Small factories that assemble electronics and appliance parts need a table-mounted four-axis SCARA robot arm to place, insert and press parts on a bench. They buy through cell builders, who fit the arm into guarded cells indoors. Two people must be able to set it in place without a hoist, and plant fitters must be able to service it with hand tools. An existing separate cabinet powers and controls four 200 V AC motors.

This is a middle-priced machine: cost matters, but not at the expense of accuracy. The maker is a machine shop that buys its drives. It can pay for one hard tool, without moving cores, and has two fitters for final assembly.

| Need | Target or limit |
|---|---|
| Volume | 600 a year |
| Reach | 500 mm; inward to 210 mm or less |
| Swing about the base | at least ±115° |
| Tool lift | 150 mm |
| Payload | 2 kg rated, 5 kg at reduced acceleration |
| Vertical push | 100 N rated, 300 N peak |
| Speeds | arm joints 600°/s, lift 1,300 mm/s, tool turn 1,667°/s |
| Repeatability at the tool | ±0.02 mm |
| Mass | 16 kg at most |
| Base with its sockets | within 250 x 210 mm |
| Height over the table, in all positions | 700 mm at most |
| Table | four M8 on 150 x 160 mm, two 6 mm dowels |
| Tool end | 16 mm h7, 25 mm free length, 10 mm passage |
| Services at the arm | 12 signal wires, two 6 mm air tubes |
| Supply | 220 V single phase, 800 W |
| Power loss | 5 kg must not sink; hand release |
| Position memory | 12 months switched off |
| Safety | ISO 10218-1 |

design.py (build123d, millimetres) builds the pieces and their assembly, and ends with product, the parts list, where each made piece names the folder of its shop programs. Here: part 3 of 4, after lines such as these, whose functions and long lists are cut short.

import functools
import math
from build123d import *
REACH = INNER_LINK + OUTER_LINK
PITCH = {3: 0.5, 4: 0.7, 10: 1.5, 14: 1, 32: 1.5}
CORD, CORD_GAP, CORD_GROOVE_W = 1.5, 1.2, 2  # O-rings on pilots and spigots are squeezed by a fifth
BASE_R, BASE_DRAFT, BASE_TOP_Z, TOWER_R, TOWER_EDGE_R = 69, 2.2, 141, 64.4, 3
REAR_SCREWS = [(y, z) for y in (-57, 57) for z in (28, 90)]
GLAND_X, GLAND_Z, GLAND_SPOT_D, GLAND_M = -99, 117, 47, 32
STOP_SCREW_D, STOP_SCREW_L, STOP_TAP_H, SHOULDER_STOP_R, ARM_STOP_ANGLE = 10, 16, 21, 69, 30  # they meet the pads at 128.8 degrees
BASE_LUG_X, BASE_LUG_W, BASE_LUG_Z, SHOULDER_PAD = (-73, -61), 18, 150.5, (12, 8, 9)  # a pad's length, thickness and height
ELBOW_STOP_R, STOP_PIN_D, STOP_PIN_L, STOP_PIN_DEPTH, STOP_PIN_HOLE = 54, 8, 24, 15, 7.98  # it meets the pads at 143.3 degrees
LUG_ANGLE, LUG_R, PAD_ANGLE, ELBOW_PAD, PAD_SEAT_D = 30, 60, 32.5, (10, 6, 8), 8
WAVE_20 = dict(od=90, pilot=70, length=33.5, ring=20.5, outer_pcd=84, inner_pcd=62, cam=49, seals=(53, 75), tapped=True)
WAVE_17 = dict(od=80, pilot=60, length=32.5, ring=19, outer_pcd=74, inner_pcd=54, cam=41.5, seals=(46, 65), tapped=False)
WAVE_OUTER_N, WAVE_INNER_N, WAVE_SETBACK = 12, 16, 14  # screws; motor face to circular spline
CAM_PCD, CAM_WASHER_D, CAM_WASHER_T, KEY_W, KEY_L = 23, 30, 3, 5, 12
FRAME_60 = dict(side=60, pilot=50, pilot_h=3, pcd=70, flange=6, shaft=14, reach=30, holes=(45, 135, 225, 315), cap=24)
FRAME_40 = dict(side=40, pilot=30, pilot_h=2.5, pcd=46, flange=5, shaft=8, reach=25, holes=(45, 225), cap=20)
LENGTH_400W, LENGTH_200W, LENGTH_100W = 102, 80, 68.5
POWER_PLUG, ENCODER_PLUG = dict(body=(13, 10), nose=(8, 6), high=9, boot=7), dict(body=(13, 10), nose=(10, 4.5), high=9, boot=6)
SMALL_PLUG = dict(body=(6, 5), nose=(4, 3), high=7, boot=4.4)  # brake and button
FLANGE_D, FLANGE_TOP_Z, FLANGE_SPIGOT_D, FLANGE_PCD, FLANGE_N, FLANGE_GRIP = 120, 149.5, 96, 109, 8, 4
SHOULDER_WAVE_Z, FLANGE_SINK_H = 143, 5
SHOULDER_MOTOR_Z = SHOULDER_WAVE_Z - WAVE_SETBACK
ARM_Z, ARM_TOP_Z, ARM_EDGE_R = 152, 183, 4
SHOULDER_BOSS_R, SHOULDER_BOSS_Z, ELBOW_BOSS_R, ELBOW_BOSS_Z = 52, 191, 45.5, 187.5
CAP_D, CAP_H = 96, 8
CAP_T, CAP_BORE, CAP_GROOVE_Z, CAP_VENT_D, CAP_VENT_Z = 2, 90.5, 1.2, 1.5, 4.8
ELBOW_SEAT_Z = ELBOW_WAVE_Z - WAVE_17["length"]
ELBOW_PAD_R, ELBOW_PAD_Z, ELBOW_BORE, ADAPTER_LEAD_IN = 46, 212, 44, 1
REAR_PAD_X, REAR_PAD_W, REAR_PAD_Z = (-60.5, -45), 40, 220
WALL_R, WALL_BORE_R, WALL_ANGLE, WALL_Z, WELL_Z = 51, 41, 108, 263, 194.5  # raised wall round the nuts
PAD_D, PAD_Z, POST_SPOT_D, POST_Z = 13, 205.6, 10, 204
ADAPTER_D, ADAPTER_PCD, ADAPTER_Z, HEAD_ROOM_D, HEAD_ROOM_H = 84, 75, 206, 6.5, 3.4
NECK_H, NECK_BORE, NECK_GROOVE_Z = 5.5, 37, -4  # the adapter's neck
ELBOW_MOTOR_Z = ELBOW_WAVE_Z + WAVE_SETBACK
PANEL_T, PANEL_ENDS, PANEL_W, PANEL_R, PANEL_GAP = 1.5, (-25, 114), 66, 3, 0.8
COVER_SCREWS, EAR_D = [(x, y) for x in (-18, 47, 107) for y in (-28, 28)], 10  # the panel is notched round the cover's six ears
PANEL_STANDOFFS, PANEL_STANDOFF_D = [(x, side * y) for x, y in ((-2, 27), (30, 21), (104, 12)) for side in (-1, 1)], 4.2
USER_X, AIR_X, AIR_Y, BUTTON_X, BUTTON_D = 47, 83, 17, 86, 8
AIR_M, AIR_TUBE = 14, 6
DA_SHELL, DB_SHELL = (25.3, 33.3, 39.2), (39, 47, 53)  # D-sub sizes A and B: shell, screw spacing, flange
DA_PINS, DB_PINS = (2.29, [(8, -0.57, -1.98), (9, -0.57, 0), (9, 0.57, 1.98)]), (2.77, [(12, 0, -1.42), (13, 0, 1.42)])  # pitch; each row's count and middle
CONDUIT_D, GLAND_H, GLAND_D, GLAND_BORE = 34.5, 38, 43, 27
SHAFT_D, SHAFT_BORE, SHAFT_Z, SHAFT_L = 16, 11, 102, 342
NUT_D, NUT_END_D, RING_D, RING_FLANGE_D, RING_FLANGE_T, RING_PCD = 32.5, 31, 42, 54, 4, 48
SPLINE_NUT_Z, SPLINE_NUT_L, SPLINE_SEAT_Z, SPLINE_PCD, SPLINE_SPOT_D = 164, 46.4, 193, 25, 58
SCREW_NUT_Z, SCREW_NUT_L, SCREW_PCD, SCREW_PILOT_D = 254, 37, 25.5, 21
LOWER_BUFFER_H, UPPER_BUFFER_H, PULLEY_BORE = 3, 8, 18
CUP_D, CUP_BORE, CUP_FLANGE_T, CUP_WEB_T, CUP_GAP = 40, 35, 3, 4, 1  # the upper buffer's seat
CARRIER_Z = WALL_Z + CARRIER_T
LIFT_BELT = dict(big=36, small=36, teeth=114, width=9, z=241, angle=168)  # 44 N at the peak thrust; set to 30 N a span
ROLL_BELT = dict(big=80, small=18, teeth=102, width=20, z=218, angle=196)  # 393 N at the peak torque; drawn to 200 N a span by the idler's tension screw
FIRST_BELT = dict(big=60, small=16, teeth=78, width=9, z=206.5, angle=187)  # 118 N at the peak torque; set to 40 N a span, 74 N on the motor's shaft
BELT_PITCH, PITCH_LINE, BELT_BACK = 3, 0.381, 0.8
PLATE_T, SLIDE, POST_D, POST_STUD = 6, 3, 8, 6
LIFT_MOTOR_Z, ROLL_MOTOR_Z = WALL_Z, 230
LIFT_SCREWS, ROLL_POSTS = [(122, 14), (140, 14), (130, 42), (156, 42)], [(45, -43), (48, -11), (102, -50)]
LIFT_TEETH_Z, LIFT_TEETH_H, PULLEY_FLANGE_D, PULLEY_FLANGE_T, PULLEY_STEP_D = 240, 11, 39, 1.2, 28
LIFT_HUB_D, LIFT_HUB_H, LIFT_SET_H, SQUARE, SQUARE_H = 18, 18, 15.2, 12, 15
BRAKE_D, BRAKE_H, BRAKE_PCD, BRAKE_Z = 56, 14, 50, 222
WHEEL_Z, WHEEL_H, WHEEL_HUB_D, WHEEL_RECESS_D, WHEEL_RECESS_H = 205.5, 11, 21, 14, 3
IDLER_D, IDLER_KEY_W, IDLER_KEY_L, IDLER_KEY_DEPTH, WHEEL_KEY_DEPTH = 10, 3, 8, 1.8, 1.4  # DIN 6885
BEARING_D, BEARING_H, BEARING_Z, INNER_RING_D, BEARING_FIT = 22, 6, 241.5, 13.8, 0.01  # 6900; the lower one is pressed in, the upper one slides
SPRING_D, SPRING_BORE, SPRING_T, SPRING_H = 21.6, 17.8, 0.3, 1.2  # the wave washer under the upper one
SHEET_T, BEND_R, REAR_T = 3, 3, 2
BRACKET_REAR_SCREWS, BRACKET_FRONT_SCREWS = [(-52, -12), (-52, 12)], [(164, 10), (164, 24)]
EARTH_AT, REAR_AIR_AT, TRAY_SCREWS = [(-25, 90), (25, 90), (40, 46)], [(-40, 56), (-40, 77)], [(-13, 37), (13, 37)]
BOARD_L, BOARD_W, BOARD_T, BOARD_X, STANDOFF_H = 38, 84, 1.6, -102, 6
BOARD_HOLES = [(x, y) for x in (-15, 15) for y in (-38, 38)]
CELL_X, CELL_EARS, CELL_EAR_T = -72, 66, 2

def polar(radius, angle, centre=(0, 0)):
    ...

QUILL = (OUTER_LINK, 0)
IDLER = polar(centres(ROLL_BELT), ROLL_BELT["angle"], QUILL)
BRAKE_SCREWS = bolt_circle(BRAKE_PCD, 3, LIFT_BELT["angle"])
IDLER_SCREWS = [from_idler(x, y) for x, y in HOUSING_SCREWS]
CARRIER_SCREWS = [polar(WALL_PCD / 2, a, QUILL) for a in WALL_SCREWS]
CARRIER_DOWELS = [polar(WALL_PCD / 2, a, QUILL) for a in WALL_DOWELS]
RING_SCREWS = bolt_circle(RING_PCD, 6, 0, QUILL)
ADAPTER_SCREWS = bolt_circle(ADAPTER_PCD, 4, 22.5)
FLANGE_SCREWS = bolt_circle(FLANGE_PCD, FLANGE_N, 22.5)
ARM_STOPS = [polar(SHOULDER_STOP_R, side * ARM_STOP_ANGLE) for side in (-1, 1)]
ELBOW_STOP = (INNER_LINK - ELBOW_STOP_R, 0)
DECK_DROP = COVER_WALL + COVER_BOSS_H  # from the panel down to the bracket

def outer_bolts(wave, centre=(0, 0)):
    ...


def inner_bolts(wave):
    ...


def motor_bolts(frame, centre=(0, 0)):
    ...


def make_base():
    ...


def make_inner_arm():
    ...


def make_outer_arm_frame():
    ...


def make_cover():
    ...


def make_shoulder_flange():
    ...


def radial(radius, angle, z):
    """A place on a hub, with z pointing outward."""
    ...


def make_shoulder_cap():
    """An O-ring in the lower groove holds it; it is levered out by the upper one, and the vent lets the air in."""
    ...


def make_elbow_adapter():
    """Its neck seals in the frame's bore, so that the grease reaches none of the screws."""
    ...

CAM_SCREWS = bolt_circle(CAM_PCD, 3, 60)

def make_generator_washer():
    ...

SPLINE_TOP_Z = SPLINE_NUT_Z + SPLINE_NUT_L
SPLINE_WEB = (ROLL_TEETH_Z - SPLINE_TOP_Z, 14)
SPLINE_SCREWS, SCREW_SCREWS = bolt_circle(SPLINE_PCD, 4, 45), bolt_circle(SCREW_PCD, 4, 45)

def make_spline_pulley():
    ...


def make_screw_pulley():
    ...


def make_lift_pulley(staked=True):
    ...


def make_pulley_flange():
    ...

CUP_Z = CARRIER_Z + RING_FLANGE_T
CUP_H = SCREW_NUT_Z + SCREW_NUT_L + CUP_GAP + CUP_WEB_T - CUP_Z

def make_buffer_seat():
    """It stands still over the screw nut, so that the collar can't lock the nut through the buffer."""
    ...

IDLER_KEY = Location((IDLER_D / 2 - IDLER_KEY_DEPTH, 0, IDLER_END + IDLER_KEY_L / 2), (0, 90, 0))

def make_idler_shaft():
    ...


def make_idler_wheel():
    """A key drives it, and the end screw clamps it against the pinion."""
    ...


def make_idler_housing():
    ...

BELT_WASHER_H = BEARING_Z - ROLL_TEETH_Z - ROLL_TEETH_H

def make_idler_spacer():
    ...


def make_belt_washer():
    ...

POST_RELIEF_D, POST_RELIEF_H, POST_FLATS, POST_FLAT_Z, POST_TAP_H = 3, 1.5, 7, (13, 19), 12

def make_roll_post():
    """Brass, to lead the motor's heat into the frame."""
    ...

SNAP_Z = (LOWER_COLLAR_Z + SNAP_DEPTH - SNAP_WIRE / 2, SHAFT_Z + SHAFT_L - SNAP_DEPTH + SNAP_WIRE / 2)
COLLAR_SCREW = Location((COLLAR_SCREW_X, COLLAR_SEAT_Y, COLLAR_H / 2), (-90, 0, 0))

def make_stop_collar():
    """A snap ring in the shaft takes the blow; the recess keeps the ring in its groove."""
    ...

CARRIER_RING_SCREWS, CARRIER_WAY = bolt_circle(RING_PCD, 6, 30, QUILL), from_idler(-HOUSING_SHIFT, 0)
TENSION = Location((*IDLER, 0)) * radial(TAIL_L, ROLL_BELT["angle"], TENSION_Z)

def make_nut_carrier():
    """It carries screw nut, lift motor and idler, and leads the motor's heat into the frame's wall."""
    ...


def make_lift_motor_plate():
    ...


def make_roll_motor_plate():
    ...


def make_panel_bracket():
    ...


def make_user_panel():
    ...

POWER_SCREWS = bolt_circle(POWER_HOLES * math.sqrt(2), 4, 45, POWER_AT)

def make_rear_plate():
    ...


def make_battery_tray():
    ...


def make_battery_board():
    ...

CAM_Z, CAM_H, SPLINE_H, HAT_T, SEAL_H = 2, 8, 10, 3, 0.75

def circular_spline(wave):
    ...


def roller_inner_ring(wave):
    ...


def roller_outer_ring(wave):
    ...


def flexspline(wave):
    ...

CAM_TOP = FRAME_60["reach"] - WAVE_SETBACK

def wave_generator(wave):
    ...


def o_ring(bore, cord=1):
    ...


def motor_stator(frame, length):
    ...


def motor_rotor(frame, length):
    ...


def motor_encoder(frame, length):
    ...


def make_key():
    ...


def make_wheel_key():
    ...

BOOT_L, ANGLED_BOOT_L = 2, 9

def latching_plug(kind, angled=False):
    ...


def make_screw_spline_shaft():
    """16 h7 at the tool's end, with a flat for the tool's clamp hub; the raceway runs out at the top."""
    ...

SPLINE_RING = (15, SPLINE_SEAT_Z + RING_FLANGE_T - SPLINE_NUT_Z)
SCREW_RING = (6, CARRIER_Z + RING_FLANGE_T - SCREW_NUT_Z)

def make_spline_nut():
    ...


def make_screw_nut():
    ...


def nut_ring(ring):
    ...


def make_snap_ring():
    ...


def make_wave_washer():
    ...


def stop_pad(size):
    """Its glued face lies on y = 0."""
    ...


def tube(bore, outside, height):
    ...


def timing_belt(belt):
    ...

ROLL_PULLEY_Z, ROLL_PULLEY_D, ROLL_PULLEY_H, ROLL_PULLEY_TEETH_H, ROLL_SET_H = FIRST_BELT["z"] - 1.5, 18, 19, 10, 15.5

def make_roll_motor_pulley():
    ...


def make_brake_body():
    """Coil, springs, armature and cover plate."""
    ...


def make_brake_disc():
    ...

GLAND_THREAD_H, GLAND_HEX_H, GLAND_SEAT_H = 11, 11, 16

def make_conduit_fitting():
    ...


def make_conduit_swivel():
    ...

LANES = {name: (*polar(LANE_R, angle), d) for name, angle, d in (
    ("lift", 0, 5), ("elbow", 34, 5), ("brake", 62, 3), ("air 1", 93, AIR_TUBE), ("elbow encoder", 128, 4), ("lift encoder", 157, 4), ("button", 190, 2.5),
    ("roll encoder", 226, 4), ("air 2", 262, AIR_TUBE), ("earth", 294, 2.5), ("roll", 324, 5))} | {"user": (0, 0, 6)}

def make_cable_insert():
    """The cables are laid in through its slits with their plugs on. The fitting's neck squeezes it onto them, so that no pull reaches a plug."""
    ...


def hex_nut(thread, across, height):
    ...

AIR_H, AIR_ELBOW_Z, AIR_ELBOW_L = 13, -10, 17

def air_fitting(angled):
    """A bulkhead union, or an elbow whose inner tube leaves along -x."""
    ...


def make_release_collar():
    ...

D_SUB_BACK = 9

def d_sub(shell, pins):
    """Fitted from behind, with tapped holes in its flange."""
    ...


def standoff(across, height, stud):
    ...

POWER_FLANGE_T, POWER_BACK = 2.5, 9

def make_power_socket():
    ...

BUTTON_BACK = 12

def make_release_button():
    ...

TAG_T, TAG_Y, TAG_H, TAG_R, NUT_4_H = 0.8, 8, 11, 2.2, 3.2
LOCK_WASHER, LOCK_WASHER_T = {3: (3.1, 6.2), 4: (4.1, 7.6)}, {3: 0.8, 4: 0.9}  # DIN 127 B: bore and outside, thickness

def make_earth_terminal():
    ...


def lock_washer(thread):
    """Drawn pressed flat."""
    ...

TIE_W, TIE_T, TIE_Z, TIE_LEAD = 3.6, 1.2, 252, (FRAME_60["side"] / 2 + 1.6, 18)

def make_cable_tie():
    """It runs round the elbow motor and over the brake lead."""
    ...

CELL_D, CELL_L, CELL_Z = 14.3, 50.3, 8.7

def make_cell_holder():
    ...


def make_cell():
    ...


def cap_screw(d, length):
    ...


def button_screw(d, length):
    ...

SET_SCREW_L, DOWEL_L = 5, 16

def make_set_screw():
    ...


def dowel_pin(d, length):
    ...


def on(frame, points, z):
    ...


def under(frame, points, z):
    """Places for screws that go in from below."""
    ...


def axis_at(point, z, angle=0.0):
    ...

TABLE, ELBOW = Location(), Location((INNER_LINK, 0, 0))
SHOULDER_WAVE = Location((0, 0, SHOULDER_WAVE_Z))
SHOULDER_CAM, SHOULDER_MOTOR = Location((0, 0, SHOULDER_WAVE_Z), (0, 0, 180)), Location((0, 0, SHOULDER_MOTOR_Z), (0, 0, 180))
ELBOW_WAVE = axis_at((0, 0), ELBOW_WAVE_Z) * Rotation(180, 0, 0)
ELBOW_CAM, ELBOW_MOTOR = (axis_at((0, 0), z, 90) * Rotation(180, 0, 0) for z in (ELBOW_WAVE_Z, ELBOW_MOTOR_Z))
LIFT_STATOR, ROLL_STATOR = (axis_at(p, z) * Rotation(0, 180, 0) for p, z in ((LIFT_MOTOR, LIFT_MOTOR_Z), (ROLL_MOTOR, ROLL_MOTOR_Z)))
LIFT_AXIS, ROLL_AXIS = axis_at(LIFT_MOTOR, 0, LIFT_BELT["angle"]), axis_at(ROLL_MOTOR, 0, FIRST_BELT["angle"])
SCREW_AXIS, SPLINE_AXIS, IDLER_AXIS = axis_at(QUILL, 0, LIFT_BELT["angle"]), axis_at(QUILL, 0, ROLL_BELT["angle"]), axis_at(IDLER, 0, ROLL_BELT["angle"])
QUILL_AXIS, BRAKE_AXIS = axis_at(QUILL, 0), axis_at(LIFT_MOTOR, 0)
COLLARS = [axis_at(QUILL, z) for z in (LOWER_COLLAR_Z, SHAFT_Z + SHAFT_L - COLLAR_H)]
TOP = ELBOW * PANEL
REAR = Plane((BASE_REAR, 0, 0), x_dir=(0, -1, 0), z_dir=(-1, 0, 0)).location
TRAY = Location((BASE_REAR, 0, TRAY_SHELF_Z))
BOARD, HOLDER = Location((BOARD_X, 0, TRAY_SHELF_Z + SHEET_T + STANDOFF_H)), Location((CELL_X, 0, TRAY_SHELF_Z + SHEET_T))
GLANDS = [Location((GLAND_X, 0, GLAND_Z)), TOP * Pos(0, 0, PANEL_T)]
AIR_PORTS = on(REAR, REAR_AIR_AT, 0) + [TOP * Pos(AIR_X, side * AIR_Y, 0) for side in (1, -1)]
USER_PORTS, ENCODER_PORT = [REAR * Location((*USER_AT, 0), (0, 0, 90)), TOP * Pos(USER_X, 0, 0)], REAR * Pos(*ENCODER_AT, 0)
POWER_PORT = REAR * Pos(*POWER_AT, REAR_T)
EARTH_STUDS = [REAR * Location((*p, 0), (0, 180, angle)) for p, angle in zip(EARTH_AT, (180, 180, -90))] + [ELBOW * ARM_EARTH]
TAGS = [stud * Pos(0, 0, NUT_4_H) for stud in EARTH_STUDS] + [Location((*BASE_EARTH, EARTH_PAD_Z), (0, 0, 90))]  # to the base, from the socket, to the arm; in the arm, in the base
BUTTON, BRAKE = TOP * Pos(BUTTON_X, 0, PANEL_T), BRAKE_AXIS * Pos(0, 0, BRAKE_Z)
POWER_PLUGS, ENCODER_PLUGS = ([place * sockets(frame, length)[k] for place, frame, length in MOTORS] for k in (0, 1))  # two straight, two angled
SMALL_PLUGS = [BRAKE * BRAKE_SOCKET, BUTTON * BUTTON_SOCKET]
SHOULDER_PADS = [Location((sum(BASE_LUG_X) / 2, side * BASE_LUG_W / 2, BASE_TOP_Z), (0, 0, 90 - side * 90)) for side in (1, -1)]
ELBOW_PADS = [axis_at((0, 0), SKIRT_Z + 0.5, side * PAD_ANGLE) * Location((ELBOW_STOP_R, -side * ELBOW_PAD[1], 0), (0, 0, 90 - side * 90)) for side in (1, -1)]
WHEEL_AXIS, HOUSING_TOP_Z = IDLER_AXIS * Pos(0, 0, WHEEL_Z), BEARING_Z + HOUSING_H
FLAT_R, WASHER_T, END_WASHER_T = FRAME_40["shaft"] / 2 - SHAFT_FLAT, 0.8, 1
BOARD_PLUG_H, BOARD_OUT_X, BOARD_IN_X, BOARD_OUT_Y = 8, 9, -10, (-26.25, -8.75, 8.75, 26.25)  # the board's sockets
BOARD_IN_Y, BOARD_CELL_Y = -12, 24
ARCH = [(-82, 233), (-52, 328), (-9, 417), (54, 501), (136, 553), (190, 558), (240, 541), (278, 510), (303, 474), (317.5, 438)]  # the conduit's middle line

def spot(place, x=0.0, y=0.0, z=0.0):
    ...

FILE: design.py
def bent(body, corners):
    """A cable's way along these corners, each rounded as widely as its two legs allow."""
    p = [Vector(c) for c in corners]
    legs = [b - a for a, b in zip(p, p[1:])]
    ways = [leg.normalized() for leg in legs]
    halves = [0, *(math.tan(math.radians(a.get_angle(b)) / 2) for a, b in zip(ways, ways[1:])), 0]
    points = [(p[0], ways[0])]
    for k in range(1, len(p) - 1):
        radius = 0.97 * min(legs[i].length / (halves[i] + halves[i + 1]) for i in (k - 1, k))
        cut, inward = radius * halves[k], (ways[k] - ways[k - 1]).normalized()
        if (p[k] - ways[k - 1] * cut - points[-1][0]).length > 3:
            points += [(p[k] - ways[k - 1] * cut, ways[k - 1])]
        points += [(p[k] + inward * (math.hypot(radius, cut) - radius), (ways[k - 1] + ways[k]).normalized())]
        if k < len(p) - 2 or legs[k].length - cut > 3:
            points += [(p[k] + ways[k] * cut, ways[k])]
    return [[body, [round(v, 1) for v in at], [round(v, 3) for v in way]] for at, way in points + [(p[-1], ways[-1])]]


def over_arch(inward, y):
    """The way through the conduit, so far from its middle line."""
    line = [spot(GLANDS[0], z=GLAND_H), *(Vector(x, 0, z) for x, z in ARCH), spot(GLANDS[1], z=GLAND_H)]
    ways = [Vector(0, 0, 1), *(((b - a).normalized() * (c - b).length + (c - b).normalized() * (b - a).length).normalized() for a, b, c in zip(line, line[1:], line[2:])),
            (spot(GLANDS[1]) - line[-1]).normalized()]
    bodies = ["base"] * 2 + ["inner arm"] * (len(line) - 3) + ["outer arm"]
    return [[body, [round(v, 1) for v in at + Vector(way.Z * inward, y, -way.X * inward)], [round(v, 3) for v in way]] for body, at, way in zip(bodies, line, ways)]


def cable(d, finish, body, corners):
    return {"d": d, "finish": finish, "through": bent(body, corners)}


def long_cable(lane, finish, in_base, rise, fall, in_arm):
    """From the base through the conduit to the outer arm; it runs straight for rise before the one fitting, and for fall after the other."""
    inward, y, d = LANES[lane]
    up = [spot(GLANDS[0], inward, y, z) for z in (-GLAND_THREAD_H - rise, 3 - GLAND_THREAD_H)]
    down = [spot(GLANDS[1], -inward, y, z) for z in (3 - GLAND_THREAD_H, -GLAND_THREAD_H - fall)]
    return {"d": d, "finish": finish, "through": bent("base", in_base + up) + over_arch(inward, y) + bent("outer arm", down + in_arm)}


def from_back(port, back, x, y, run):
    """From a contact on a socket's back, straight on for run."""
    return [spot(port, x, y, -back), spot(port, x, y, -back - run)]


def from_power(x, y, run):
    return from_back(POWER_PORT, POWER_BACK, x, y, run)


def from_board(x, y, rise):
    return [spot(BOARD, x, y, BOARD_PLUG_H), spot(BOARD, x, y, BOARD_PLUG_H + rise)]


def from_holder(rise):
    return [spot(HOLDER, 0, CELL_L / 2 + 1.5, CELL_Z + 2.8 + z) for z in (0, rise)]


def into_straight(plug, run, kind=POWER_PLUG):
    return [spot(plug, z=kind["high"] + BOOT_L + run), spot(plug, z=kind["high"] + BOOT_L)]


def into_angled(plug, run):
    return [spot(plug, ANGLED_BOOT_L + reach, 0, POWER_PLUG["high"] / 2) for reach in (run, 0)]


def from_union(port, run):
    return [spot(port, z=AIR_ELBOW_Z - 3), spot(port, z=AIR_ELBOW_Z - 5 - run)]


def from_elbow(port, run):
    return [spot(port, 2 - AIR_ELBOW_L, 0, AIR_ELBOW_Z), spot(port, -AIR_ELBOW_L - run, 0, AIR_ELBOW_Z)]


def from_tag(tag, run):
    return [spot(tag, 0, TAG_Y, TAG_H), spot(tag, 0, TAG_Y, TAG_H + run)]

def harness():
    """The slack lets the rear plate draw out by 70 mm, to the cell and the board."""
    power, signal, control, air, earth = "orange rubber", "green rubber", "black rubber", "blue plastic", "yellow plastic"
    through_tie = [spot(ELBOW, *TIE_LEAD, TIE_Z + 16), spot(ELBOW, *TIE_LEAD, TIE_Z - 10)]
    return [
        {"d": CONDUIT_D, "finish": "black plastic", "through": over_arch(0, 0)},  # corrugated polyamide conduit, which turns in its swivel fittings
        cable(5, power, "base", [*from_power(-4, -7, 23), (-109, 45, 50), (-59, 56, 31), *into_straight(POWER_PLUGS[0], 23)]),
        long_cable("elbow", power, [*from_power(1, -6, 22), (-98, 42, 44), (-58, 26, 76)], 17,
                   4, [(296, 30, 307), *into_angled(POWER_PLUGS[2], 8)]),
        long_cable("lift", power, [*from_power(-8, 0, 10), (-89, 52, 82), (-62, 22, 93)], 14,
                   5, [(332, 12, 312), *into_straight(POWER_PLUGS[1], 10)]),
        long_cable("roll", power, [*from_power(-6, 5, 11), (-77, 48, 108), (-60, 8, 93)], 16,
                   5, [(321, -23, 316), *into_angled(POWER_PLUGS[3], 7)]),
        long_cable("brake", control, [*from_power(-3, 1, 7), (-81, 18, 62), (-73, 41, 82)], 5,
                   21, [(330, 16, 302), *through_tie, *into_straight(SMALL_PLUGS[0], 13, SMALL_PLUG)]),
        long_cable("button", control, [*from_power(-1, 9, 22), (-84, 10, 77), (-76, -12, 90)], 9,
                   3, [(343, -6, 336), *into_straight(SMALL_PLUGS[1], 11, SMALL_PLUG)]),
        cable(5, signal, "base", [*from_back(ENCODER_PORT, D_SUB_BACK, 5, 0, 29), (-69, -27, 54), (-113, -51, 75), *from_board(BOARD_IN_X, BOARD_IN_Y, 10)[::-1]]),
        cable(4, signal, "base", [*from_board(BOARD_OUT_X, BOARD_OUT_Y[0], 25), (-95, -21, 89), (-42, -4, 85), *into_straight(ENCODER_PLUGS[0], 23)]),
        long_cable("elbow encoder", signal, [*from_board(BOARD_OUT_X, BOARD_OUT_Y[3], 11), (-67, 21, 58), (-81, -6, 74)], 26,
                   4, [(333, 24, 327), (320, 37, 308), *into_angled(ENCODER_PLUGS[2], 10)]),
        long_cable("lift encoder", signal, [*from_board(BOARD_OUT_X, BOARD_OUT_Y[2], 8), (-65, -13, 73), (-91, -9, 87)], 15,
                   4, [(333, 5, 326), *into_straight(ENCODER_PLUGS[1], 10)]),
        long_cable("roll encoder", signal, [*from_board(BOARD_OUT_X, BOARD_OUT_Y[1], 9), (-102, -36, 73), (-142, -22, 72)], 6,
                   3, [(330, -6, 331), *into_angled(ENCODER_PLUGS[3], 5)]),
        cable(2, "red plastic", "base", [*from_holder(6), (-99, 32, 49), *from_board(BOARD_IN_X, BOARD_CELL_Y, 7)[::-1]]),
        cable(2.5, earth, "base", [*from_power(8, -2, 4), (-108, -11, 77), *from_tag(TAGS[1], 9)[::-1]]),
        cable(2.5, earth, "base", [*from_tag(TAGS[0], 10), (-64, 30, 107), (-60, -40, 104), *from_tag(TAGS[4], 7)[::-1]]),
        long_cable("earth", earth, [*from_tag(TAGS[2], 28), (-96, -53, 67), (-96, -40, 108)], 14,
                   3, [(304, -17, 341), *from_tag(TAGS[3], 8)[::-1]]),
        long_cable("user", "grey rubber", [*from_back(USER_PORTS[0], D_SUB_BACK, 8, 0, 17), (-74, -25, 66), (-98, 22, 67)], 5,
                   14, from_back(USER_PORTS[1], D_SUB_BACK, -7, 0, 27)[::-1]),
        long_cable("air 1", air, [*from_union(AIR_PORTS[0], 4), (-85, 52, 61), (-50, 30, 85)], 16,
                   24, [(359, 15, 336), *from_elbow(AIR_PORTS[2], 5)[::-1]]),
        long_cable("air 2", air, [*from_union(AIR_PORTS[1], 3), (-80, 46, 64), (-96, 0, 52)], 32,
                   14, [(337, -13, 330), *from_elbow(AIR_PORTS[3], 3)[::-1]])]


if __name__ == "__main__":
    washer, washer_3, terminal, lock_3, lock_4 = tube(4.3, 9, WASHER_T), tube(3.2, 7, 0.5), make_earth_terminal(), lock_washer(3), lock_washer(4)
    motor_ring, nut_3, nut_4 = o_ring(FRAME_60["pilot"], CORD), hex_nut(3, 5.5, 2.4), hex_nut(4, 7, NUT_4_H)
    stator_100, rotor_100, encoder_100 = (f(FRAME_40, LENGTH_100W) for f in (motor_stator, motor_rotor, motor_encoder))
    key, cam_washer, collar, snap_ring, pulley_flange = make_key(), make_generator_washer(), make_stop_collar(), make_snap_ring(), make_pulley_flange()
    roll_post, dowel, set_screw, brake_spacer = make_roll_post(), dowel_pin(4, DOWEL_L), make_set_screw(), tube(3.2, 5, LIFT_MOTOR_Z - PLATE_T - BRAKE_Z - BRAKE_H)
    inner_ring, outer_ring, end_washer = tube(IDLER_D, INNER_RING_D, BEARING_H), tube(INNER_RING_D + 0.1, BEARING_D, BEARING_H), tube(4.3, 12, END_WASHER_T)
    power_plugs, encoder_plugs = ([latching_plug(kind, angled) for angled in (False, True)] for kind in (POWER_PLUG, ENCODER_PLUG))
    small_plug, fitting, swivel, user_socket = latching_plug(SMALL_PLUG), make_conduit_fitting(), make_conduit_swivel(), d_sub(DA_SHELL, DA_PINS)
    air_union, air_elbow, release_collar, air_nut = air_fitting(False), air_fitting(True), make_release_collar(), hex_nut(AIR_M, 17, 3)
    jack_screw, board_standoff, cable_insert = standoff(4.75, 4.8, 4.5), standoff(5.5, STANDOFF_H, SHEET_T), make_cable_insert()
    shoulder_pad, elbow_pad, panel_standoff = stop_pad(SHOULDER_PAD), stop_pad(ELBOW_PAD), tube(3, PANEL_STANDOFF_D, DECK_DROP + PANEL_T)
    thickness = [REAR_T, REAR_T, PANEL_T, PANEL_T]
    slot_seats = on(ELBOW, ROLL_POSTS, ROLL_MOTOR_Z) + on(ELBOW, LIFT_SCREWS, CARRIER_Z) + on(ELBOW, IDLER_SCREWS, HOUSING_TOP_Z)
    bearing_seats = [IDLER_AXIS * Pos(0, 0, z) for z in (BEARING_Z, HOUSING_TOP_Z - BEARING_H)]
    end_seats = [IDLER_AXIS * Pos(0, 0, HOUSING_TOP_Z), *under(WHEEL_AXIS, [(0, 0)], WHEEL_RECESS_H)]
    bracket_seats = on(ELBOW, BRACKET_REAR_SCREWS, REAR_PAD_Z + SHEET_T) + on(ELBOW, BRACKET_FRONT_SCREWS, CARRIER_Z + SHEET_T)
    panel_seats, rear_seats, tray_seats = under(TOP, PANEL_STANDOFFS, -DECK_DROP - SHEET_T), on(REAR, REAR_SCREWS, REAR_T), on(REAR, TRAY_SCREWS, REAR_T)
    over_end_washer, over_lock_3, over_lock_4 = (Pos(0, 0, z) for z in (END_WASHER_T, LOCK_WASHER_T[3], LOCK_WASHER_T[4]))
    set_seats = [(LIFT_AXIS, LIFT_TEETH_Z + LIFT_SET_H), (ROLL_AXIS, ROLL_PULLEY_Z + ROLL_SET_H)]
    earth_heads = [p for stud, t in zip(EARTH_STUDS, [REAR_T] * 3 + [SHEET_T]) for p in under(stud, [(0, 0)], -t)] + [TAGS[-1] * Pos(0, 0, TAG_T) * over_lock_4]
    d_subs = [(USER_PORTS[0], DA_SHELL, REAR_T), (ENCODER_PORT, DB_SHELL, REAR_T), (USER_PORTS[1], DA_SHELL, PANEL_T)]
    assembly = Compound(children=[
        TABLE * make_base(),  # Base-1
        Location((0, 0, SHOULDER_MOTOR_Z)) * make_shoulder_flange(),  # Shoulder flange-1
        *[p * cap_screw(4, 12) for p in on(TABLE, FLANGE_SCREWS, BASE_TOP_Z + FLANGE_GRIP)],  # Flange screw
        SHOULDER_WAVE * circular_spline(WAVE_20),  # Shoulder circular spline-1
        SHOULDER_WAVE * roller_inner_ring(WAVE_20),  # Shoulder bearing inner ring-1
        SHOULDER_WAVE * roller_outer_ring(WAVE_20),  # Shoulder bearing outer ring-1
        SHOULDER_WAVE * flexspline(WAVE_20),  # Shoulder flexspline-1
        SHOULDER_CAM * wave_generator(WAVE_20),  # Shoulder wave generator-1
        SHOULDER_WAVE * Pos(0, 0, SEAL_H / 2) * o_ring(WAVE_20["seals"][0]),  # Shoulder inner O-ring-1
        SHOULDER_WAVE * Pos(0, 0, WAVE_20["length"] - SEAL_H / 2) * o_ring(WAVE_20["seals"][1]),  # Shoulder outer O-ring-1
        *[p * cap_screw(3, 16) for p in under(TABLE, inner_bolts(WAVE_20), SHOULDER_MOTOR_Z + FLANGE_SINK_H)],  # Shoulder spline screw
        SHOULDER_MOTOR * motor_stator(FRAME_60, LENGTH_400W),  # Shoulder motor stator-1
        SHOULDER_MOTOR * motor_rotor(FRAME_60, LENGTH_400W),  # Shoulder motor rotor-1
        SHOULDER_MOTOR * motor_encoder(FRAME_60, LENGTH_400W),  # Shoulder encoder-1
        *[p * cap_screw(4, 12) for m in (SHOULDER_MOTOR, ELBOW_MOTOR) for p in under(m, motor_bolts(FRAME_60), -FRAME_60["flange"])],  # Large motor screw
        *[m * Pos(0, 0, CORD_GAP / 2) * motor_ring for m in (SHOULDER_MOTOR, ELBOW_MOTOR)],  # Motor O-ring
        *[m * key for m in (SHOULDER_MOTOR, ELBOW_MOTOR)],  # Key
        *[c * Pos(0, 0, CAM_TOP) * cam_washer for c in (SHOULDER_CAM, ELBOW_CAM)],  # Generator washer
        *[c * Pos(0, 0, CAM_TOP + CAM_WASHER_T) * cap_screw(4, 12) for c in (SHOULDER_CAM, ELBOW_CAM)],  # Shaft end screw
        *[p * cap_screw(3, 10) for c in (SHOULDER_CAM, ELBOW_CAM) for p in on(c, CAM_SCREWS, CAM_TOP + CAM_WASHER_T)],  # Generator screw
        TABLE * make_inner_arm(),  # Inner arm-1
        *[p * cap_screw(3, 16) for p in on(TABLE, outer_bolts(WAVE_20), SHOULDER_BOSS_Z - CAP_H)],  # Shoulder arm screw
        Location((0, 0, SHOULDER_BOSS_Z - CAP_H)) * make_shoulder_cap(),  # Shoulder cap-1
        Location((0, 0, SHOULDER_BOSS_Z - CAP_H + CAP_GROOVE_Z + CORD_GROOVE_W / 2)) * o_ring(CAP_D - CORD_GAP - CORD, CORD),  # Cap O-ring-1
        *[p * cap_screw(STOP_SCREW_D, STOP_SCREW_L) for p in under(TABLE, ARM_STOPS, ARM_Z)],  # Stop screw
        *[p * shoulder_pad for p in SHOULDER_PADS],  # Shoulder pad
        Location((*ELBOW_STOP, ELBOW_BOSS_Z - STOP_PIN_DEPTH)) * dowel_pin(STOP_PIN_D, STOP_PIN_L),  # Stop pin-1
        *[p * elbow_pad for p in ELBOW_PADS],  # Elbow pad
        ELBOW_WAVE * circular_spline(WAVE_17),  # Elbow circular spline-1
        ELBOW_WAVE * roller_inner_ring(WAVE_17),  # Elbow bearing inner ring-1
        ELBOW_WAVE * roller_outer_ring(WAVE_17),  # Elbow bearing outer ring-1
        ELBOW_WAVE * flexspline(WAVE_17),  # Elbow flexspline-1
        ELBOW_CAM * wave_generator(WAVE_17),  # Elbow wave generator-1
        ELBOW_WAVE * Pos(0, 0, SEAL_H / 2) * o_ring(WAVE_17["seals"][0]),  # Elbow inner O-ring-1
        ELBOW_WAVE * Pos(0, 0, WAVE_17["length"] - SEAL_H / 2) * o_ring(WAVE_17["seals"][1]),  # Elbow outer O-ring-1
        *[p * cap_screw(3, 30) for p in on(ELBOW, outer_bolts(WAVE_17), ELBOW_SEAT_Z + WAVE_17["ring"])],  # Elbow arm screw
        ELBOW * make_outer_arm_frame(),  # Outer arm frame-1
        *[p * cap_screw(3, 12) for p in on(ELBOW, inner_bolts(WAVE_17), ADAPTER_Z)],  # Elbow spline screw
        axis_at((0, 0), ADAPTER_Z) * make_elbow_adapter(),  # Elbow adapter-1
        axis_at((0, 0), ADAPTER_Z + NECK_GROOVE_Z + CORD_GROOVE_W / 2) * o_ring(ELBOW_BORE - CORD_GAP - CORD, CORD),  # Adapter O-ring-1
        *[p * cap_screw(4, 16) for p in on(ELBOW, ADAPTER_SCREWS, ELBOW_MOTOR_Z)],  # Adapter screw
        ELBOW_MOTOR * motor_stator(FRAME_60, LENGTH_200W),  # Elbow motor stator-1
        ELBOW_MOTOR * motor_rotor(FRAME_60, LENGTH_200W),  # Elbow motor rotor-1
        ELBOW_MOTOR * motor_encoder(FRAME_60, LENGTH_200W),  # Elbow encoder-1
        axis_at(QUILL, SHAFT_Z) * make_screw_spline_shaft(),  # Screw spline shaft-1
        SPLINE_AXIS * Pos(0, 0, SPLINE_NUT_Z) * make_spline_nut(),  # Spline nut-1
        axis_at(QUILL, SPLINE_NUT_Z) * nut_ring(SPLINE_RING),  # Spline nut bearing ring-1
        SCREW_AXIS * Pos(0, 0, SCREW_NUT_Z) * make_screw_nut(),  # Screw nut-1
        axis_at(QUILL, SCREW_NUT_Z, 30) * nut_ring(SCREW_RING),  # Screw nut bearing ring-1
        *[p * cap_screw(3, 10) for p in on(ELBOW, RING_SCREWS, SPLINE_SEAT_Z + RING_FLANGE_T)],  # Ring screw
        axis_at(QUILL, CUP_Z, 30) * make_buffer_seat(),  # Buffer seat-1
        *[p * cap_screw(3, 12) for p in on(ELBOW, CARRIER_RING_SCREWS, CUP_Z + CUP_FLANGE_T)],  # Seat screw
        SPLINE_AXIS * Pos(0, 0, SPLINE_TOP_Z) * make_spline_pulley(),  # Spline pulley-1
        SCREW_AXIS * Pos(0, 0, LIFT_TEETH_Z) * make_screw_pulley(),  # Screw pulley-1
        *[p * cap_screw(3, 20) for p in on(SPLINE_AXIS, SPLINE_SCREWS, SPLINE_TOP_Z + SPLINE_WEB[1]) + under(SCREW_AXIS, SCREW_SCREWS, LIFT_TEETH_Z)],  # Pulley screw
        axis_at(QUILL, SPLINE_NUT_Z - LOWER_BUFFER_H) * tube(PULLEY_BORE, NUT_END_D, LOWER_BUFFER_H),  # Lower buffer-1
        axis_at(QUILL, CUP_Z + CUP_H) * tube(PULLEY_BORE, NUT_END_D, UPPER_BUFFER_H),  # Upper buffer-1
        *[p * collar for p in COLLARS],  # Stop collar
        *[p * COLLAR_SCREW * button_screw(3, 12) for p in COLLARS],  # Collar screw
        *[axis_at(QUILL, z, 180) * snap_ring for z in SNAP_Z],  # Snap ring
        axis_at((0, 0), WALL_Z) * make_nut_carrier(),  # Nut carrier-1
        *[p * dowel for p in on(ELBOW, CARRIER_DOWELS, WALL_Z - 7)],  # Dowel
        *[p * cap_screw(4, 20) for p in on(ELBOW, CARRIER_SCREWS, CARRIER_Z)],  # Carrier screw
        IDLER_AXIS * Pos(0, 0, BEARING_Z) * make_idler_housing(),  # Idler housing-1
        ELBOW * TENSION * cap_screw(4, 16),  # Tension screw-1
        WHEEL_AXIS * make_idler_shaft(),  # Idler shaft-1
        WHEEL_AXIS * make_idler_wheel(),  # Idler wheel-1
        WHEEL_AXIS * IDLER_KEY * make_wheel_key(),  # Wheel key-1
        IDLER_AXIS * Pos(0, 0, BEARING_Z - BELT_WASHER_H) * make_belt_washer(),  # Belt washer-1
        IDLER_AXIS * Pos(0, 0, BEARING_Z + BEARING_H) * make_idler_spacer(),  # Idler spacer-1
        *[p * inner_ring for p in bearing_seats],  # Idler bearing inner ring
        *[p * outer_ring for p in bearing_seats],  # Idler bearing outer ring
        bearing_seats[1] * Pos(0, 0, -SPRING_H) * make_wave_washer(),  # Wave washer-1
        *[p * end_washer for p in end_seats],  # Idler end washer
        *[p * over_end_washer * lock_4 for p in end_seats],  # Idler lock washer
        *[p * over_end_washer * over_lock_4 * button_screw(4, 10) for p in end_seats],  # Idler end screw
        *[p * roll_post for p in on(ELBOW, ROLL_POSTS, POST_Z)],  # Roll post
        axis_at((0, 0), ROLL_MOTOR_Z - PLATE_T) * make_roll_motor_plate(),  # Roll motor plate-1
        axis_at((0, 0), LIFT_MOTOR_Z - PLATE_T) * make_lift_motor_plate(),  # Lift motor plate-1
        *[p * washer for p in slot_seats],  # Slot washer
        *[p * Pos(0, 0, WASHER_T) * cap_screw(4, 16) for p in slot_seats],  # Slot screw
        *[p * stator_100 for p in (LIFT_STATOR, ROLL_STATOR)],  # Small motor stator
        *[p * Location((0, 0, z), (180, 0, 0)) * rotor_100 for p, z in ((LIFT_AXIS, LIFT_MOTOR_Z), (ROLL_AXIS, ROLL_MOTOR_Z))],  # Small motor rotor
        *[p * encoder_100 for p in (LIFT_STATOR, ROLL_STATOR)],  # Small encoder
        *[p * cap_screw(4, 12) for m in (LIFT_STATOR, ROLL_STATOR) for p in under(m, motor_bolts(FRAME_40), -FRAME_40["flange"])],  # Small motor screw
        LIFT_AXIS * Pos(0, 0, LIFT_TEETH_Z) * make_lift_pulley(),  # Lift pulley-1
        *[LIFT_AXIS * Pos(0, 0, LIFT_TEETH_Z + z) * pulley_flange for z in (-PULLEY_FLANGE_T, LIFT_TEETH_H)],  # Pulley flange
        ROLL_AXIS * Pos(0, 0, ROLL_PULLEY_Z) * make_roll_motor_pulley(),  # Roll motor pulley-1
        *[p * radial(FLAT_R + SET_SCREW_L, a, z) * set_screw for p, z in set_seats for a in (0, 90)],  # Set screw
        BRAKE * make_brake_body(),  # Brake body-1
        LIFT_AXIS * Pos(0, 0, BRAKE_Z) * make_brake_disc(),  # Brake disc-1
        *[p * brake_spacer for p in on(BRAKE_AXIS, BRAKE_SCREWS, BRAKE_Z + BRAKE_H)],  # Brake spacer
        *[p * cap_screw(3, 40) for p in under(BRAKE_AXIS, BRAKE_SCREWS, BRAKE_Z)],  # Brake screw
        SCREW_AXIS * Pos(0, 0, LIFT_BELT["z"]) * timing_belt(LIFT_BELT),  # Lift belt-1
        SPLINE_AXIS * Pos(0, 0, ROLL_BELT["z"]) * timing_belt(ROLL_BELT),  # Roll belt-1
        axis_at(IDLER, FIRST_BELT["z"], FIRST_BELT["angle"]) * timing_belt(FIRST_BELT),  # Roll motor belt-1
        *[p * power_plugs[0] for p in POWER_PLUGS[:2]],  # Straight power plug
        *[p * power_plugs[1] for p in POWER_PLUGS[2:]],  # Angled power plug
        *[p * encoder_plugs[0] for p in ENCODER_PLUGS[:2]],  # Straight encoder plug
        *[p * encoder_plugs[1] for p in ENCODER_PLUGS[2:]],  # Angled encoder plug
        *[p * small_plug for p in SMALL_PLUGS],  # Two-pole plug
        axis_at((0, 0), TIE_Z) * make_cable_tie(),  # Cable tie-1
        ELBOW * make_panel_bracket(),  # Panel bracket-1
        *[p * lock_4 for p in bracket_seats],  # Bracket lock washer
        *[p * over_lock_4 * cap_screw(4, 12) for p in bracket_seats],  # Bracket screw
        ELBOW * make_cover(),  # Cover-1
        TOP * make_user_panel(),  # User panel-1
        *[p * panel_standoff for p in on(TOP, PANEL_STANDOFFS, -DECK_DROP)],  # Panel standoff
        *[p * lock_3 for p in panel_seats],  # Panel lock washer
        *[p * over_lock_3 * button_screw(3, 8) for p in panel_seats],  # Panel screw
        *[p * washer_3 for p in on(TOP, COVER_SCREWS, 0)],  # Cover washer
        *[p * button_screw(3, 10) for p in on(TOP, COVER_SCREWS, 0.5)],  # Cover screw
        *[p * fitting for p in GLANDS],  # Conduit fitting
        *[p * swivel for p in GLANDS],  # Conduit swivel
        *[p * Rotation(0, turn, 0) * cable_insert for p, turn in zip(GLANDS, (0, 180))],  # Cable insert
        TOP * Location((0, 0, -6), (0, 0, 30)) * hex_nut(GLAND_M, 40, 6),  # Conduit lock nut-1
        BUTTON * make_release_button(),  # Brake release button-1
        TOP * Pos(BUTTON_X, 0, -2) * hex_nut(BUTTON_D, 10, 2),  # Button nut-1
        *[p * air_union for p in AIR_PORTS[:2]],  # Air union
        *[p * air_elbow for p in AIR_PORTS[2:]],  # Air elbow
        *[p * release_collar for p in AIR_PORTS],  # Release collar
        *[p * Pos(0, 0, t) * air_nut for p, t in zip(AIR_PORTS, thickness)],  # Air fitting nut
        *[p * user_socket for p in USER_PORTS],  # User socket
        ENCODER_PORT * d_sub(DB_SHELL, DB_PINS),  # Encoder socket-1
        *[p * Pos(side * shell[1] / 2, 0, t) * jack_screw for p, shell, t in d_subs for side in (-1, 1)],  # Jack screw
        REAR * make_rear_plate(),  # Rear plate-1
        *[p * lock_4 for p in rear_seats],  # Rear plate lock washer
        *[p * over_lock_4 * cap_screw(4, 12) for p in rear_seats],  # Rear plate screw
        POWER_PORT * make_power_socket(),  # Power socket-1
        *[p * button_screw(3, 8) for p in on(REAR, POWER_SCREWS, REAR_T + POWER_FLANGE_T)],  # Power socket screw
        *[p * Rotation(0, 0, 30) * nut_3 for p in under(REAR, POWER_SCREWS, 0)],  # Power socket nut
        *[p * cap_screw(4, 12) for p in earth_heads],  # Earth screw
        *[p * nut_4 for p in EARTH_STUDS],  # Stud nut
        *[p * terminal for p in TAGS],  # Earth terminal
        *[p * Pos(0, 0, TAG_T) * lock_4 for p in TAGS],  # Lock washer
        *[p * Pos(0, 0, TAG_T) * over_lock_4 * nut_4 for p in TAGS[:-1]],  # Earth nut
        TRAY * make_battery_tray(),  # Battery tray-1
        *[p * lock_3 for p in tray_seats],  # Tray lock washer
        *[p * over_lock_3 * button_screw(3, 8) for p in tray_seats],  # Tray screw
        *[p * board_standoff for p in on(BOARD, BOARD_HOLES, -STANDOFF_H)],  # Board standoff
        BOARD * make_battery_board(),  # Battery board-1
        *[p * button_screw(3, 5) for p in on(BOARD, BOARD_HOLES, BOARD_T) + on(HOLDER, [(0, -CELL_EARS / 2), (0, CELL_EARS / 2)], CELL_EAR_T)],  # Board screw
        HOLDER * make_cell_holder(),  # Cell holder-1
        HOLDER * Location((0, CELL_L / 2, CELL_Z), (90, 0, 0)) * make_cell(),  # Lithium cell-1
    ])

    def copies(name, first, last=None):
        """Name-1 to Name-first, or Name-first to Name-last."""
        return [f"{name}-{k}" for k in (range(first, last + 1) if last else range(1, first + 1))]

    def one(*names):
        return [f"{name}-1" for name in names]

    def made(name, material, finish, **more):
        return {name: {"folder": name.lower().replace(" ", "_"), "material": material, "finish": finish, **more}}

    def bought(name, material, finish, grams, **more):
        return {"bought": name, "material": material, "finish": finish, "grams": grams, **more}

    def threads(d, points, z0, z1, male=False, pitch=None):
        return [{"male": male, "d": d, "pitch": pitch or PITCH[d], "from": [x, y, z0], "to": [x, y, z1]} for x, y in points]

    def reducer(joint, wave, name, grams):
        top = wave["length"] - HAT_T
        return {f"{joint} circular spline": bought(name, "alloy steel", "grey steel", grams[0], threads=threads(3, inner_bolts(wave), 0, SPLINE_H)),
                f"{joint} bearing inner ring": bought(name, "bearing steel", "bright steel", grams[1]),
                f"{joint} bearing outer ring": bought(name, "bearing steel", "bright steel", grams[2], threads=threads(3, outer_bolts(wave), top, top - wave["ring"] + HAT_T) * wave["tapped"]),
                f"{joint} flexspline": bought(name, "alloy steel", "bright steel", grams[3]),
                f"{joint} wave generator": bought(name, "alloy steel", "bright steel", grams[4], threads=threads(3, CAM_SCREWS, CAM_TOP, CAM_TOP - 9)),
                f"{joint} inner O-ring": {"bought": f"ORING {wave['seals'][0]}x1", "material": "rubber NBR"},
                f"{joint} outer O-ring": {"bought": f"ORING {wave['seals'][1]}x1", "material": "rubber NBR"}}

    def servo(joint, frame, name, grams):
        end = threads(4, [(0, 0)], frame["reach"], frame["reach"] - 11) * (frame is FRAME_60)
        return {f"{joint} motor stator": bought(name, "aluminium", "black paint", grams[0]),
                f"{joint} motor rotor": bought(name, "steel", "bright steel", grams[1], threads=end),
                f"{joint} encoder": bought(name, "PBT", "dark grey plastic", grams[2])}

    def hinge(name, parent, moves, point, **more):
        return {"name": name, "type": "hinge", "on": parent, "moves": moves, "at": [round(v, 3) for v in point], "axis": [0, 0, 1], **more}

    def put(names, way=None, travel=40, **more):
        return {"put": names if isinstance(names, list) else [names], **({"from": [round(v, 4) for v in way], "travel": travel} if way else {}), **more}

    def outward(place):
        return list(spot(place, z=1) - spot(place))

    def set_screws(names, place, travel=12):
        return [put(name, outward(place * radial(0, a, 0)), travel) for name, a in zip(names, (0, 90))]

    def generator_steps(joint, k, motor, *adapter_steps):
        way = outward(motor)
        return [put(one(f"{joint} motor stator", f"{joint} motor rotor", f"{joint} encoder")), put(f"Motor O-ring-{k}", way, 35), *adapter_steps,
                put(f"Key-{k}", outward(motor * Rotation(0, 90, 0)), 10), put(f"{joint} wave generator-1", way, 20), put(f"Generator washer-{k}", way, 10),
                put([f"Shaft end screw-{k}", *copies("Generator screw", 3 * k - 2, 3 * k)], way, 20)]

    def wave_unit(joint):
        return one(f"{joint} circular spline", f"{joint} bearing inner ring", f"{joint} bearing outer ring", f"{joint} flexspline")

    def small_motor(k):
        return [f"Small motor stator-{k}", f"Small motor rotor-{k}", f"Small encoder-{k}"]

    def bearing(k):
        return [f"Idler bearing inner ring-{k}", f"Idler bearing outer ring-{k}"]

    def air_port(k):
        return [f"Air union-{k}" if k < 3 else f"Air elbow-{k - 2}", f"Release collar-{k}"]

    def earth_stud(*numbers):
        return [put([f"{name}-{k}" for k in numbers], BEHIND if name == "Earth screw" else AHEAD, 15) for name in ("Earth screw", "Stud nut", "Earth terminal", "Lock washer", "Earth nut")]

    def minus(way):
        return [-v for v in way]

    ABOVE, BELOW, BEHIND, AHEAD, LEFT, OFF_PANEL = [0, 0, 1], [0, 0, -1], [-1, 0, 0], [1, 0, 0], [0, 1, 0], outward(TOP)
    SILVER, CAST, BAR, TURNING_STEEL = "#c6c7c9 paint", "aluminium A356", "aluminium 6061-T6", "free-cutting steel 11SMnPb30"  # the castings are T6
    QUILL_UNIT = "ball screw spline 16 x 16, hollow shaft 342 long, both nuts in bearings, 4.6 kN"
    BRAKE_UNIT, AIR_UNIT = "spring-applied brake 1 N m, 24 V 6 W, 56 x 14, square hub 12", "push-in bulkhead fitting M14x1, 6 mm tube, 10 bar"
    SWIVEL_UNIT, PLATE = "swivel fitting for corrugated conduit AD34.5, M32x1.5, straight", "aluminium 5052-H32"
    PLUGGED = {f"{form} {kind} plug-{k}": part for kind, parts in (("power", "motor stator"), ("encoder", "encoder")) for form, k, part in (
        ("Straight", 1, f"Shoulder {parts}-1"), ("Straight", 2, f"Small {parts}-1"), ("Angled", 1, f"Elbow {parts}-1"), ("Angled", 2, f"Small {parts}-2"))}
    PLUGGED |= {"Two-pole plug-1": "Brake body-1", "Two-pole plug-2": "Brake release button-1"}
    TO_IDLER = Vector(*polar(-7, FIRST_BELT["angle"]))
    QUILL_AT = [REACH, 0, SPLINE_SEAT_Z]

    product = {
        "name": "Four-axis SCARA robot, 500 mm reach",
        "yearly": 600,
        "pieces": {
            **made("Base", CAST, SILVER), **made("Inner arm", CAST, SILVER), **made("Outer arm frame", CAST, "#b9babc paint"),
            **made("Cover", "ABS", "#f6f6f4 plastic"),
            **made("Shoulder flange", BAR, "black paint"), **made("Shoulder cap", BAR, SILVER),
            **made("Elbow adapter", BAR, "aluminium"), **made("Nut carrier", BAR, "aluminium"), **made("Idler housing", BAR, "aluminium"), **made("Buffer seat", BAR, "aluminium"),
            **made("Spline pulley", BAR, "aluminium"), **made("Screw pulley", BAR, "aluminium"), **made("Lift pulley", BAR, "aluminium", set=True),
            **made("Pulley flange", BAR, "aluminium"), **made("Idler wheel", BAR, "aluminium"), **made("Stop collar", BAR, "aluminium"),
            **made("Idler shaft", "steel C45", "bright steel"), **made("Generator washer", TURNING_STEEL, "blackened steel"),
            **made("Idler spacer", TURNING_STEEL, "blackened steel"), **made("Belt washer", TURNING_STEEL, "blackened steel"),
            **made("Roll post", "brass C360", "brass", threads=threads(4, [(0, 0)], -POST_STUD, -POST_RELIEF_H, True)),
            **made("Lift motor plate", PLATE, "aluminium"), **made("Roll motor plate", PLATE, "aluminium"),
            **made("Panel bracket", "steel DC01", "zinc steel"), **made("Battery tray", "steel DC01", "zinc steel"),
            **made("Rear plate", "steel DC01", "dark grey paint"), **made("User panel", "stainless steel 304", "stainless steel"),
            **made("Battery board", "FR4", "green plastic"),
            **reducer("Shoulder", WAVE_20, "strain wave reducer, hat unit 20 with crossed roller bearing, 50 to 1, 25 N m, 56 N m peak", (130, 220, 345, 90, 115)),
            **reducer("Elbow", WAVE_17, "strain wave reducer, hat unit 17 with crossed roller bearing, 50 to 1, 21 N m, 44 N m peak", (95, 150, 270, 75, 85)),
            **servo("Shoulder", FRAME_60, "AC servo motor 400 W 200 V, 60 frame, 1.27 N m, 5000 rpm, shaft seal, 17-bit absolute encoder", (880, 330, 90)),
            **servo("Elbow", FRAME_60, "AC servo motor 200 W 200 V, 60 frame, 0.64 N m, 5000 rpm, shaft seal, 17-bit absolute encoder", (570, 220, 90)),
            **servo("Small", FRAME_40, "AC servo motor 100 W 200 V, 40 frame, 0.32 N m, 5000 rpm, 17-bit absolute encoder", (310, 90, 40)),
            "Screw spline shaft": bought(QUILL_UNIT, "bearing steel", "bright steel", 266),
            "Spline nut": bought(QUILL_UNIT, "bearing steel", "dark grey steel", 125, threads=threads(3, SPLINE_SCREWS, SPLINE_NUT_L, SPLINE_NUT_L - 8)),
            "Spline nut bearing ring": bought(QUILL_UNIT, "bearing steel", "bright steel", 65),
            "Screw nut": bought(QUILL_UNIT, "bearing steel", "bright steel", 145, threads=threads(3, SCREW_SCREWS, 0, 8)),
            "Screw nut bearing ring": bought(QUILL_UNIT, "bearing steel", "bright steel", 65),
            "Brake body": bought(BRAKE_UNIT, "steel", "grey steel", 150), "Brake disc": bought(BRAKE_UNIT, "friction resin", "brown plastic", 10),
            "Roll motor pulley": bought("timing pulley 3GT, 16 teeth, 9 mm belt, bore 8", "aluminium 6061", "aluminium", 7, threads=[
                {"male": False, "d": 3, "pitch": PITCH[3], "from": [*polar(4, a), ROLL_SET_H], "to": [*polar(ROLL_PULLEY_D / 2, a), ROLL_SET_H]} for a in (0, 90)]),
            **{name: bought(f"timing belt 3GT, round-tooth 3 mm, {b['width']} wide, endless, {b['teeth'] * BELT_PITCH} long, {b['teeth']} teeth", "rubber", "black rubber", grams, flexible=True)
               for name, b, grams in (("Lift belt", LIFT_BELT, 7), ("Roll belt", ROLL_BELT, 15), ("Roll motor belt", FIRST_BELT, 5))},
            "Idler bearing inner ring": {"bought": "BEARING 6900"}, "Idler bearing outer ring": {"bought": "BEARING 6900"},
            "Wave washer": bought("wave spring washer for bearing 608, 21.6 x 17.8 x 0.3, 30 N", "spring steel", "dark grey steel", 0.3, flexible=True),
            "Idler end washer": bought("large or penny washer ISO7093 M4, 12 x 1, zinc steel", "steel", "zinc steel", 0.8),
            "Snap ring": bought("round wire snap ring DIN 7993 A16, on a shaft 16, wire 1.6", "spring steel", "dark grey steel", 0.7, flexible=True),
            "Wheel key": bought("parallel key DIN6885 A 3 x 3 x 8", "steel C45", "bright steel", 0.5),
            "Key": bought("parallel key DIN6885 A 5 x 5 x 12", "steel C45", "bright steel", 2),
            "Stop pin": bought("hardened dowel pin 8 m6 x 24, steel, ISO 8734", "steel", "bright steel", 9.4),
            **{name: bought("urethane buffer pad {} x {} x {}, 95 Shore A".format(*size), "polyurethane rubber", "dark grey rubber", grams)
               for name, size, grams in (("Shoulder pad", SHOULDER_PAD, 1), ("Elbow pad", ELBOW_PAD, 0.6))},
            **{name: {"bought": f"ORING {bore}x{CORD}", "material": "rubber NBR"} for name, bore in (("Motor O-ring", 50), ("Adapter O-ring", 41), ("Cap O-ring", 93))},
            "Lower buffer": bought("urethane buffer ring 31 x 18 x 3", "polyurethane rubber", "dark grey rubber", 2),
            "Upper buffer": bought("urethane buffer ring 31 x 18 x 8", "polyurethane rubber", "dark grey rubber", 5),
            "Brake spacer": bought("spacer sleeve 5 x 3.2 x 21", "steel", "zinc steel", 2),
            **{f"{form} {kind} plug": bought(f"servo {kind} plug, keyed, latching, {form.lower()}, {rating}", "PBT", "black plastic", 4)
               for form in ("Straight", "Angled") for kind, rating in (("power", "4 poles, 250 V 10 A"), ("encoder", "7 poles, screened, 30 V 1 A"))},
            "Two-pole plug": bought("plug, keyed, latching, 2 poles, 50 V 2 A", "PBT", "black plastic", 0.5),
            "Cable tie": bought("cable tie 3.6 x 300, nylon, 180 N", "PA6", "black plastic", 1.2, flexible=True),
            "Conduit fitting": bought(SWIVEL_UNIT, "PA6", "black plastic", 12, threads=threads(GLAND_M, [(0, 0)], 0, -GLAND_THREAD_H, True)),
            "Conduit swivel": bought(SWIVEL_UNIT, "PA6", "black plastic", 16),
            "Cable insert": bought("slit multi-hole cable insert for an M32 fitting, 27.5 x 8", "rubber NBR", "black rubber", 4),
            "Conduit lock nut": bought("hex lock nut M32x1.5", "PA6", "black plastic", 4, threads=threads(GLAND_M, [(0, 0)], 0, 6)),
            "Brake release button": bought("panel push button 8 mm, momentary, 24 V 1 A", "PA6", "black plastic", 3, threads=threads(BUTTON_D, [(0, 0)], 0, -BUTTON_BACK, True, 0.75)),
            "Button nut": bought("panel nut M8x0.75", "brass", "nickel", 0.6, threads=threads(BUTTON_D, [(0, 0)], 0, 2, pitch=0.75)),
            **{name: bought(AIR_UNIT, "brass", "nickel", grams, threads=threads(AIR_M, [(0, 0)], 0, AIR_H - 2, True)) for name, grams in (("Air union", 20), ("Air elbow", 24))},
            "Release collar": bought(AIR_UNIT, "acetal", "black plastic", 0.4),
            "Air fitting nut": bought("hex lock nut M14x1", "brass", "nickel", 2.5, threads=threads(AIR_M, [(0, 0)], 0, 3)),
            **{name: bought(kind, "steel", "nickel", grams, threads=threads(3, [(-shell[1] / 2, 0), (shell[1] / 2, 0)], 0, -3)) for name, kind, shell, grams in
               (("User socket", "D-sub connector size A, 26 pins, panel, 2 A", DA_SHELL, 9), ("Encoder socket", "D-sub connector size B, 25 pins, panel, 3 A", DB_SHELL, 12))},
            "Jack screw": bought("D-sub jack screw M3", "brass", "nickel", 1, threads=threads(3, [(0, 0)], 0, -4.5, True)),
            "Power socket": bought("circular bayonet connector, shell 18, 23 pins, flange, 500 V 13 A", "zinc", "nickel", 48),
            "Earth terminal": bought("crimp ring terminal M4, angled, 0.5-1.5 mm2", "copper", "tin", 1),
            **{name: bought("spring lock washer M{}, DIN 127 B, {} x {} x {}".format(d, *LOCK_WASHER[d], LOCK_WASHER_T[d]), "spring steel", "zinc steel", grams) for d, grams, names in (
                (3, 0.1, ("Panel lock washer", "Tray lock washer")), (4, 0.2, ("Lock washer", "Idler lock washer", "Bracket lock washer", "Rear plate lock washer"))) for name in names},
            "Board standoff": bought("male-female hexagon standoff M3 x 6 + 3", "brass", "brass", 1.3, threads=threads(3, [(0, 0)], 0, -SHEET_T, True) + threads(3, [(0, 0)], STANDOFF_H, 0.8)),
            "Cell holder": bought("battery holder 1 x AA with ears, leads and plug", "PP", "black plastic", 7),
            "Lithium cell": bought("lithium primary cell ER14505, size AA, 3.6 V 2.4 Ah", "steel", "purple plastic", 18),
            # Cap screws are class 12.9; the reducers' M3 take 2 N m. Only the screws of the drives and stops get threadlocker; the rest go in dry.
            **{name: {"bought": kind} for kind, names in {
                "ISO4762 M3x10": ("Generator screw", "Ring screw"), "ISO4762 M3x12": ("Elbow spline screw", "Seat screw"),
                "ISO4762 M3x16": ("Shoulder spline screw", "Shoulder arm screw"), "ISO4762 M3x20": ("Pulley screw",), "ISO4762 M3x30": ("Elbow arm screw",),
                "ISO4762 M3x40": ("Brake screw",),
                "ISO4762 M4x12": ("Flange screw", "Large motor screw", "Small motor screw", "Shaft end screw", "Earth screw", "Bracket screw", "Rear plate screw"),
                "ISO4762 M4x16": ("Adapter screw", "Slot screw", "Tension screw"), "ISO4762 M4x20": ("Carrier screw",), "ISO4762 M10x16": ("Stop screw",),
                "ISO7380 M3x5": ("Board screw",), "ISO7380 M3x8": ("Power socket screw", "Panel screw", "Tray screw"), "ISO7380 M3x10": ("Cover screw",),
                "ISO7380 M3x12": ("Collar screw",), "ISO7380 M4x10": ("Idler end screw",), "ISO4026 M3x5": ("Set screw",), "ISO7089 M3": ("Cover washer",),
                "ISO7089 M4": ("Slot washer",), "ISO4032 M3": ("Power socket nut",), "ISO4032 M4": ("Stud nut", "Earth nut"), "ISO2338 4x16": ("Dowel",)}.items() for name in names},
            "Panel standoff": {"bought": "STANDOFF M3x8", "material": "stainless steel 420, hardened", "finish": "stainless steel"},  # the kind that clinches into stainless sheet
        },
        "bodies": {
            "base": one("Base"),
            "shoulder rotor": one("Shoulder motor rotor", "Shoulder wave generator", "Key", "Generator washer", "Shaft end screw") + copies("Generator screw", 3),
            "inner arm": one("Inner arm", "Shoulder cap", "Cap O-ring", "Shoulder bearing outer ring", "Shoulder flexspline", "Shoulder outer O-ring", "Elbow bearing outer ring", "Elbow flexspline", "Elbow outer O-ring")
            + copies("Shoulder arm screw", WAVE_OUTER_N) + copies("Elbow arm screw", WAVE_OUTER_N) + copies("Stop screw", 2) + one("Stop pin"),
            "outer arm": one("Outer arm frame", "Elbow circular spline", "Elbow bearing inner ring", "Elbow inner O-ring", "Elbow adapter", "Adapter O-ring", "Elbow motor stator", "Elbow encoder",
                             "Spline nut bearing ring", "Screw nut bearing ring", "Nut carrier", "Idler housing", "Roll motor plate", "Lift motor plate", "Brake body", "Lift belt",
                             "Roll belt", "Roll motor belt", "Panel bracket", "Cover", "User panel", "Conduit lock nut", "Brake release button", "Button nut",
                             "Buffer seat", "Upper buffer", "Tension screw", "Wave washer", "Cable tie")
            + copies("Elbow spline screw", WAVE_INNER_N) + copies("Adapter screw", 4) + copies("Large motor screw", 5, 8) + copies("Ring screw", 6) + copies("Seat screw", 6)
            + copies("Dowel", 2) + copies("Carrier screw", 5) + copies("Idler bearing outer ring", 2) + copies("Roll post", 3) + copies("Slot washer", 11) + copies("Slot screw", 11)
            + copies("Small motor stator", 2) + copies("Small encoder", 2) + copies("Small motor screw", 4) + copies("Brake spacer", 3) + copies("Brake screw", 3) + copies("Elbow pad", 2)
            + [plug for plug, part in PLUGGED.items() if "Shoulder" not in part] + copies("Bracket lock washer", 4) + copies("Bracket screw", 4) + air_port(3) + air_port(4)
            + [copy for name in ("Panel standoff", "Panel lock washer", "Panel screw", "Cover washer", "Cover screw") for copy in copies(name, 6)]
            + [f"{name}-4" for name in ("Earth screw", "Stud nut", "Earth terminal", "Lock washer", "Earth nut")]
            + copies("Air fitting nut", 3, 4) + copies("Jack screw", 5, 6) + ["Conduit fitting-2", "Cable insert-2", "User socket-2", "Motor O-ring-2"],
            "base swivel": ["Conduit swivel-1"], "arm swivel": ["Conduit swivel-2"],
            "elbow rotor": one("Elbow motor rotor", "Elbow wave generator") + ["Key-2", "Generator washer-2", "Shaft end screw-2"] + copies("Generator screw", 4, 6),
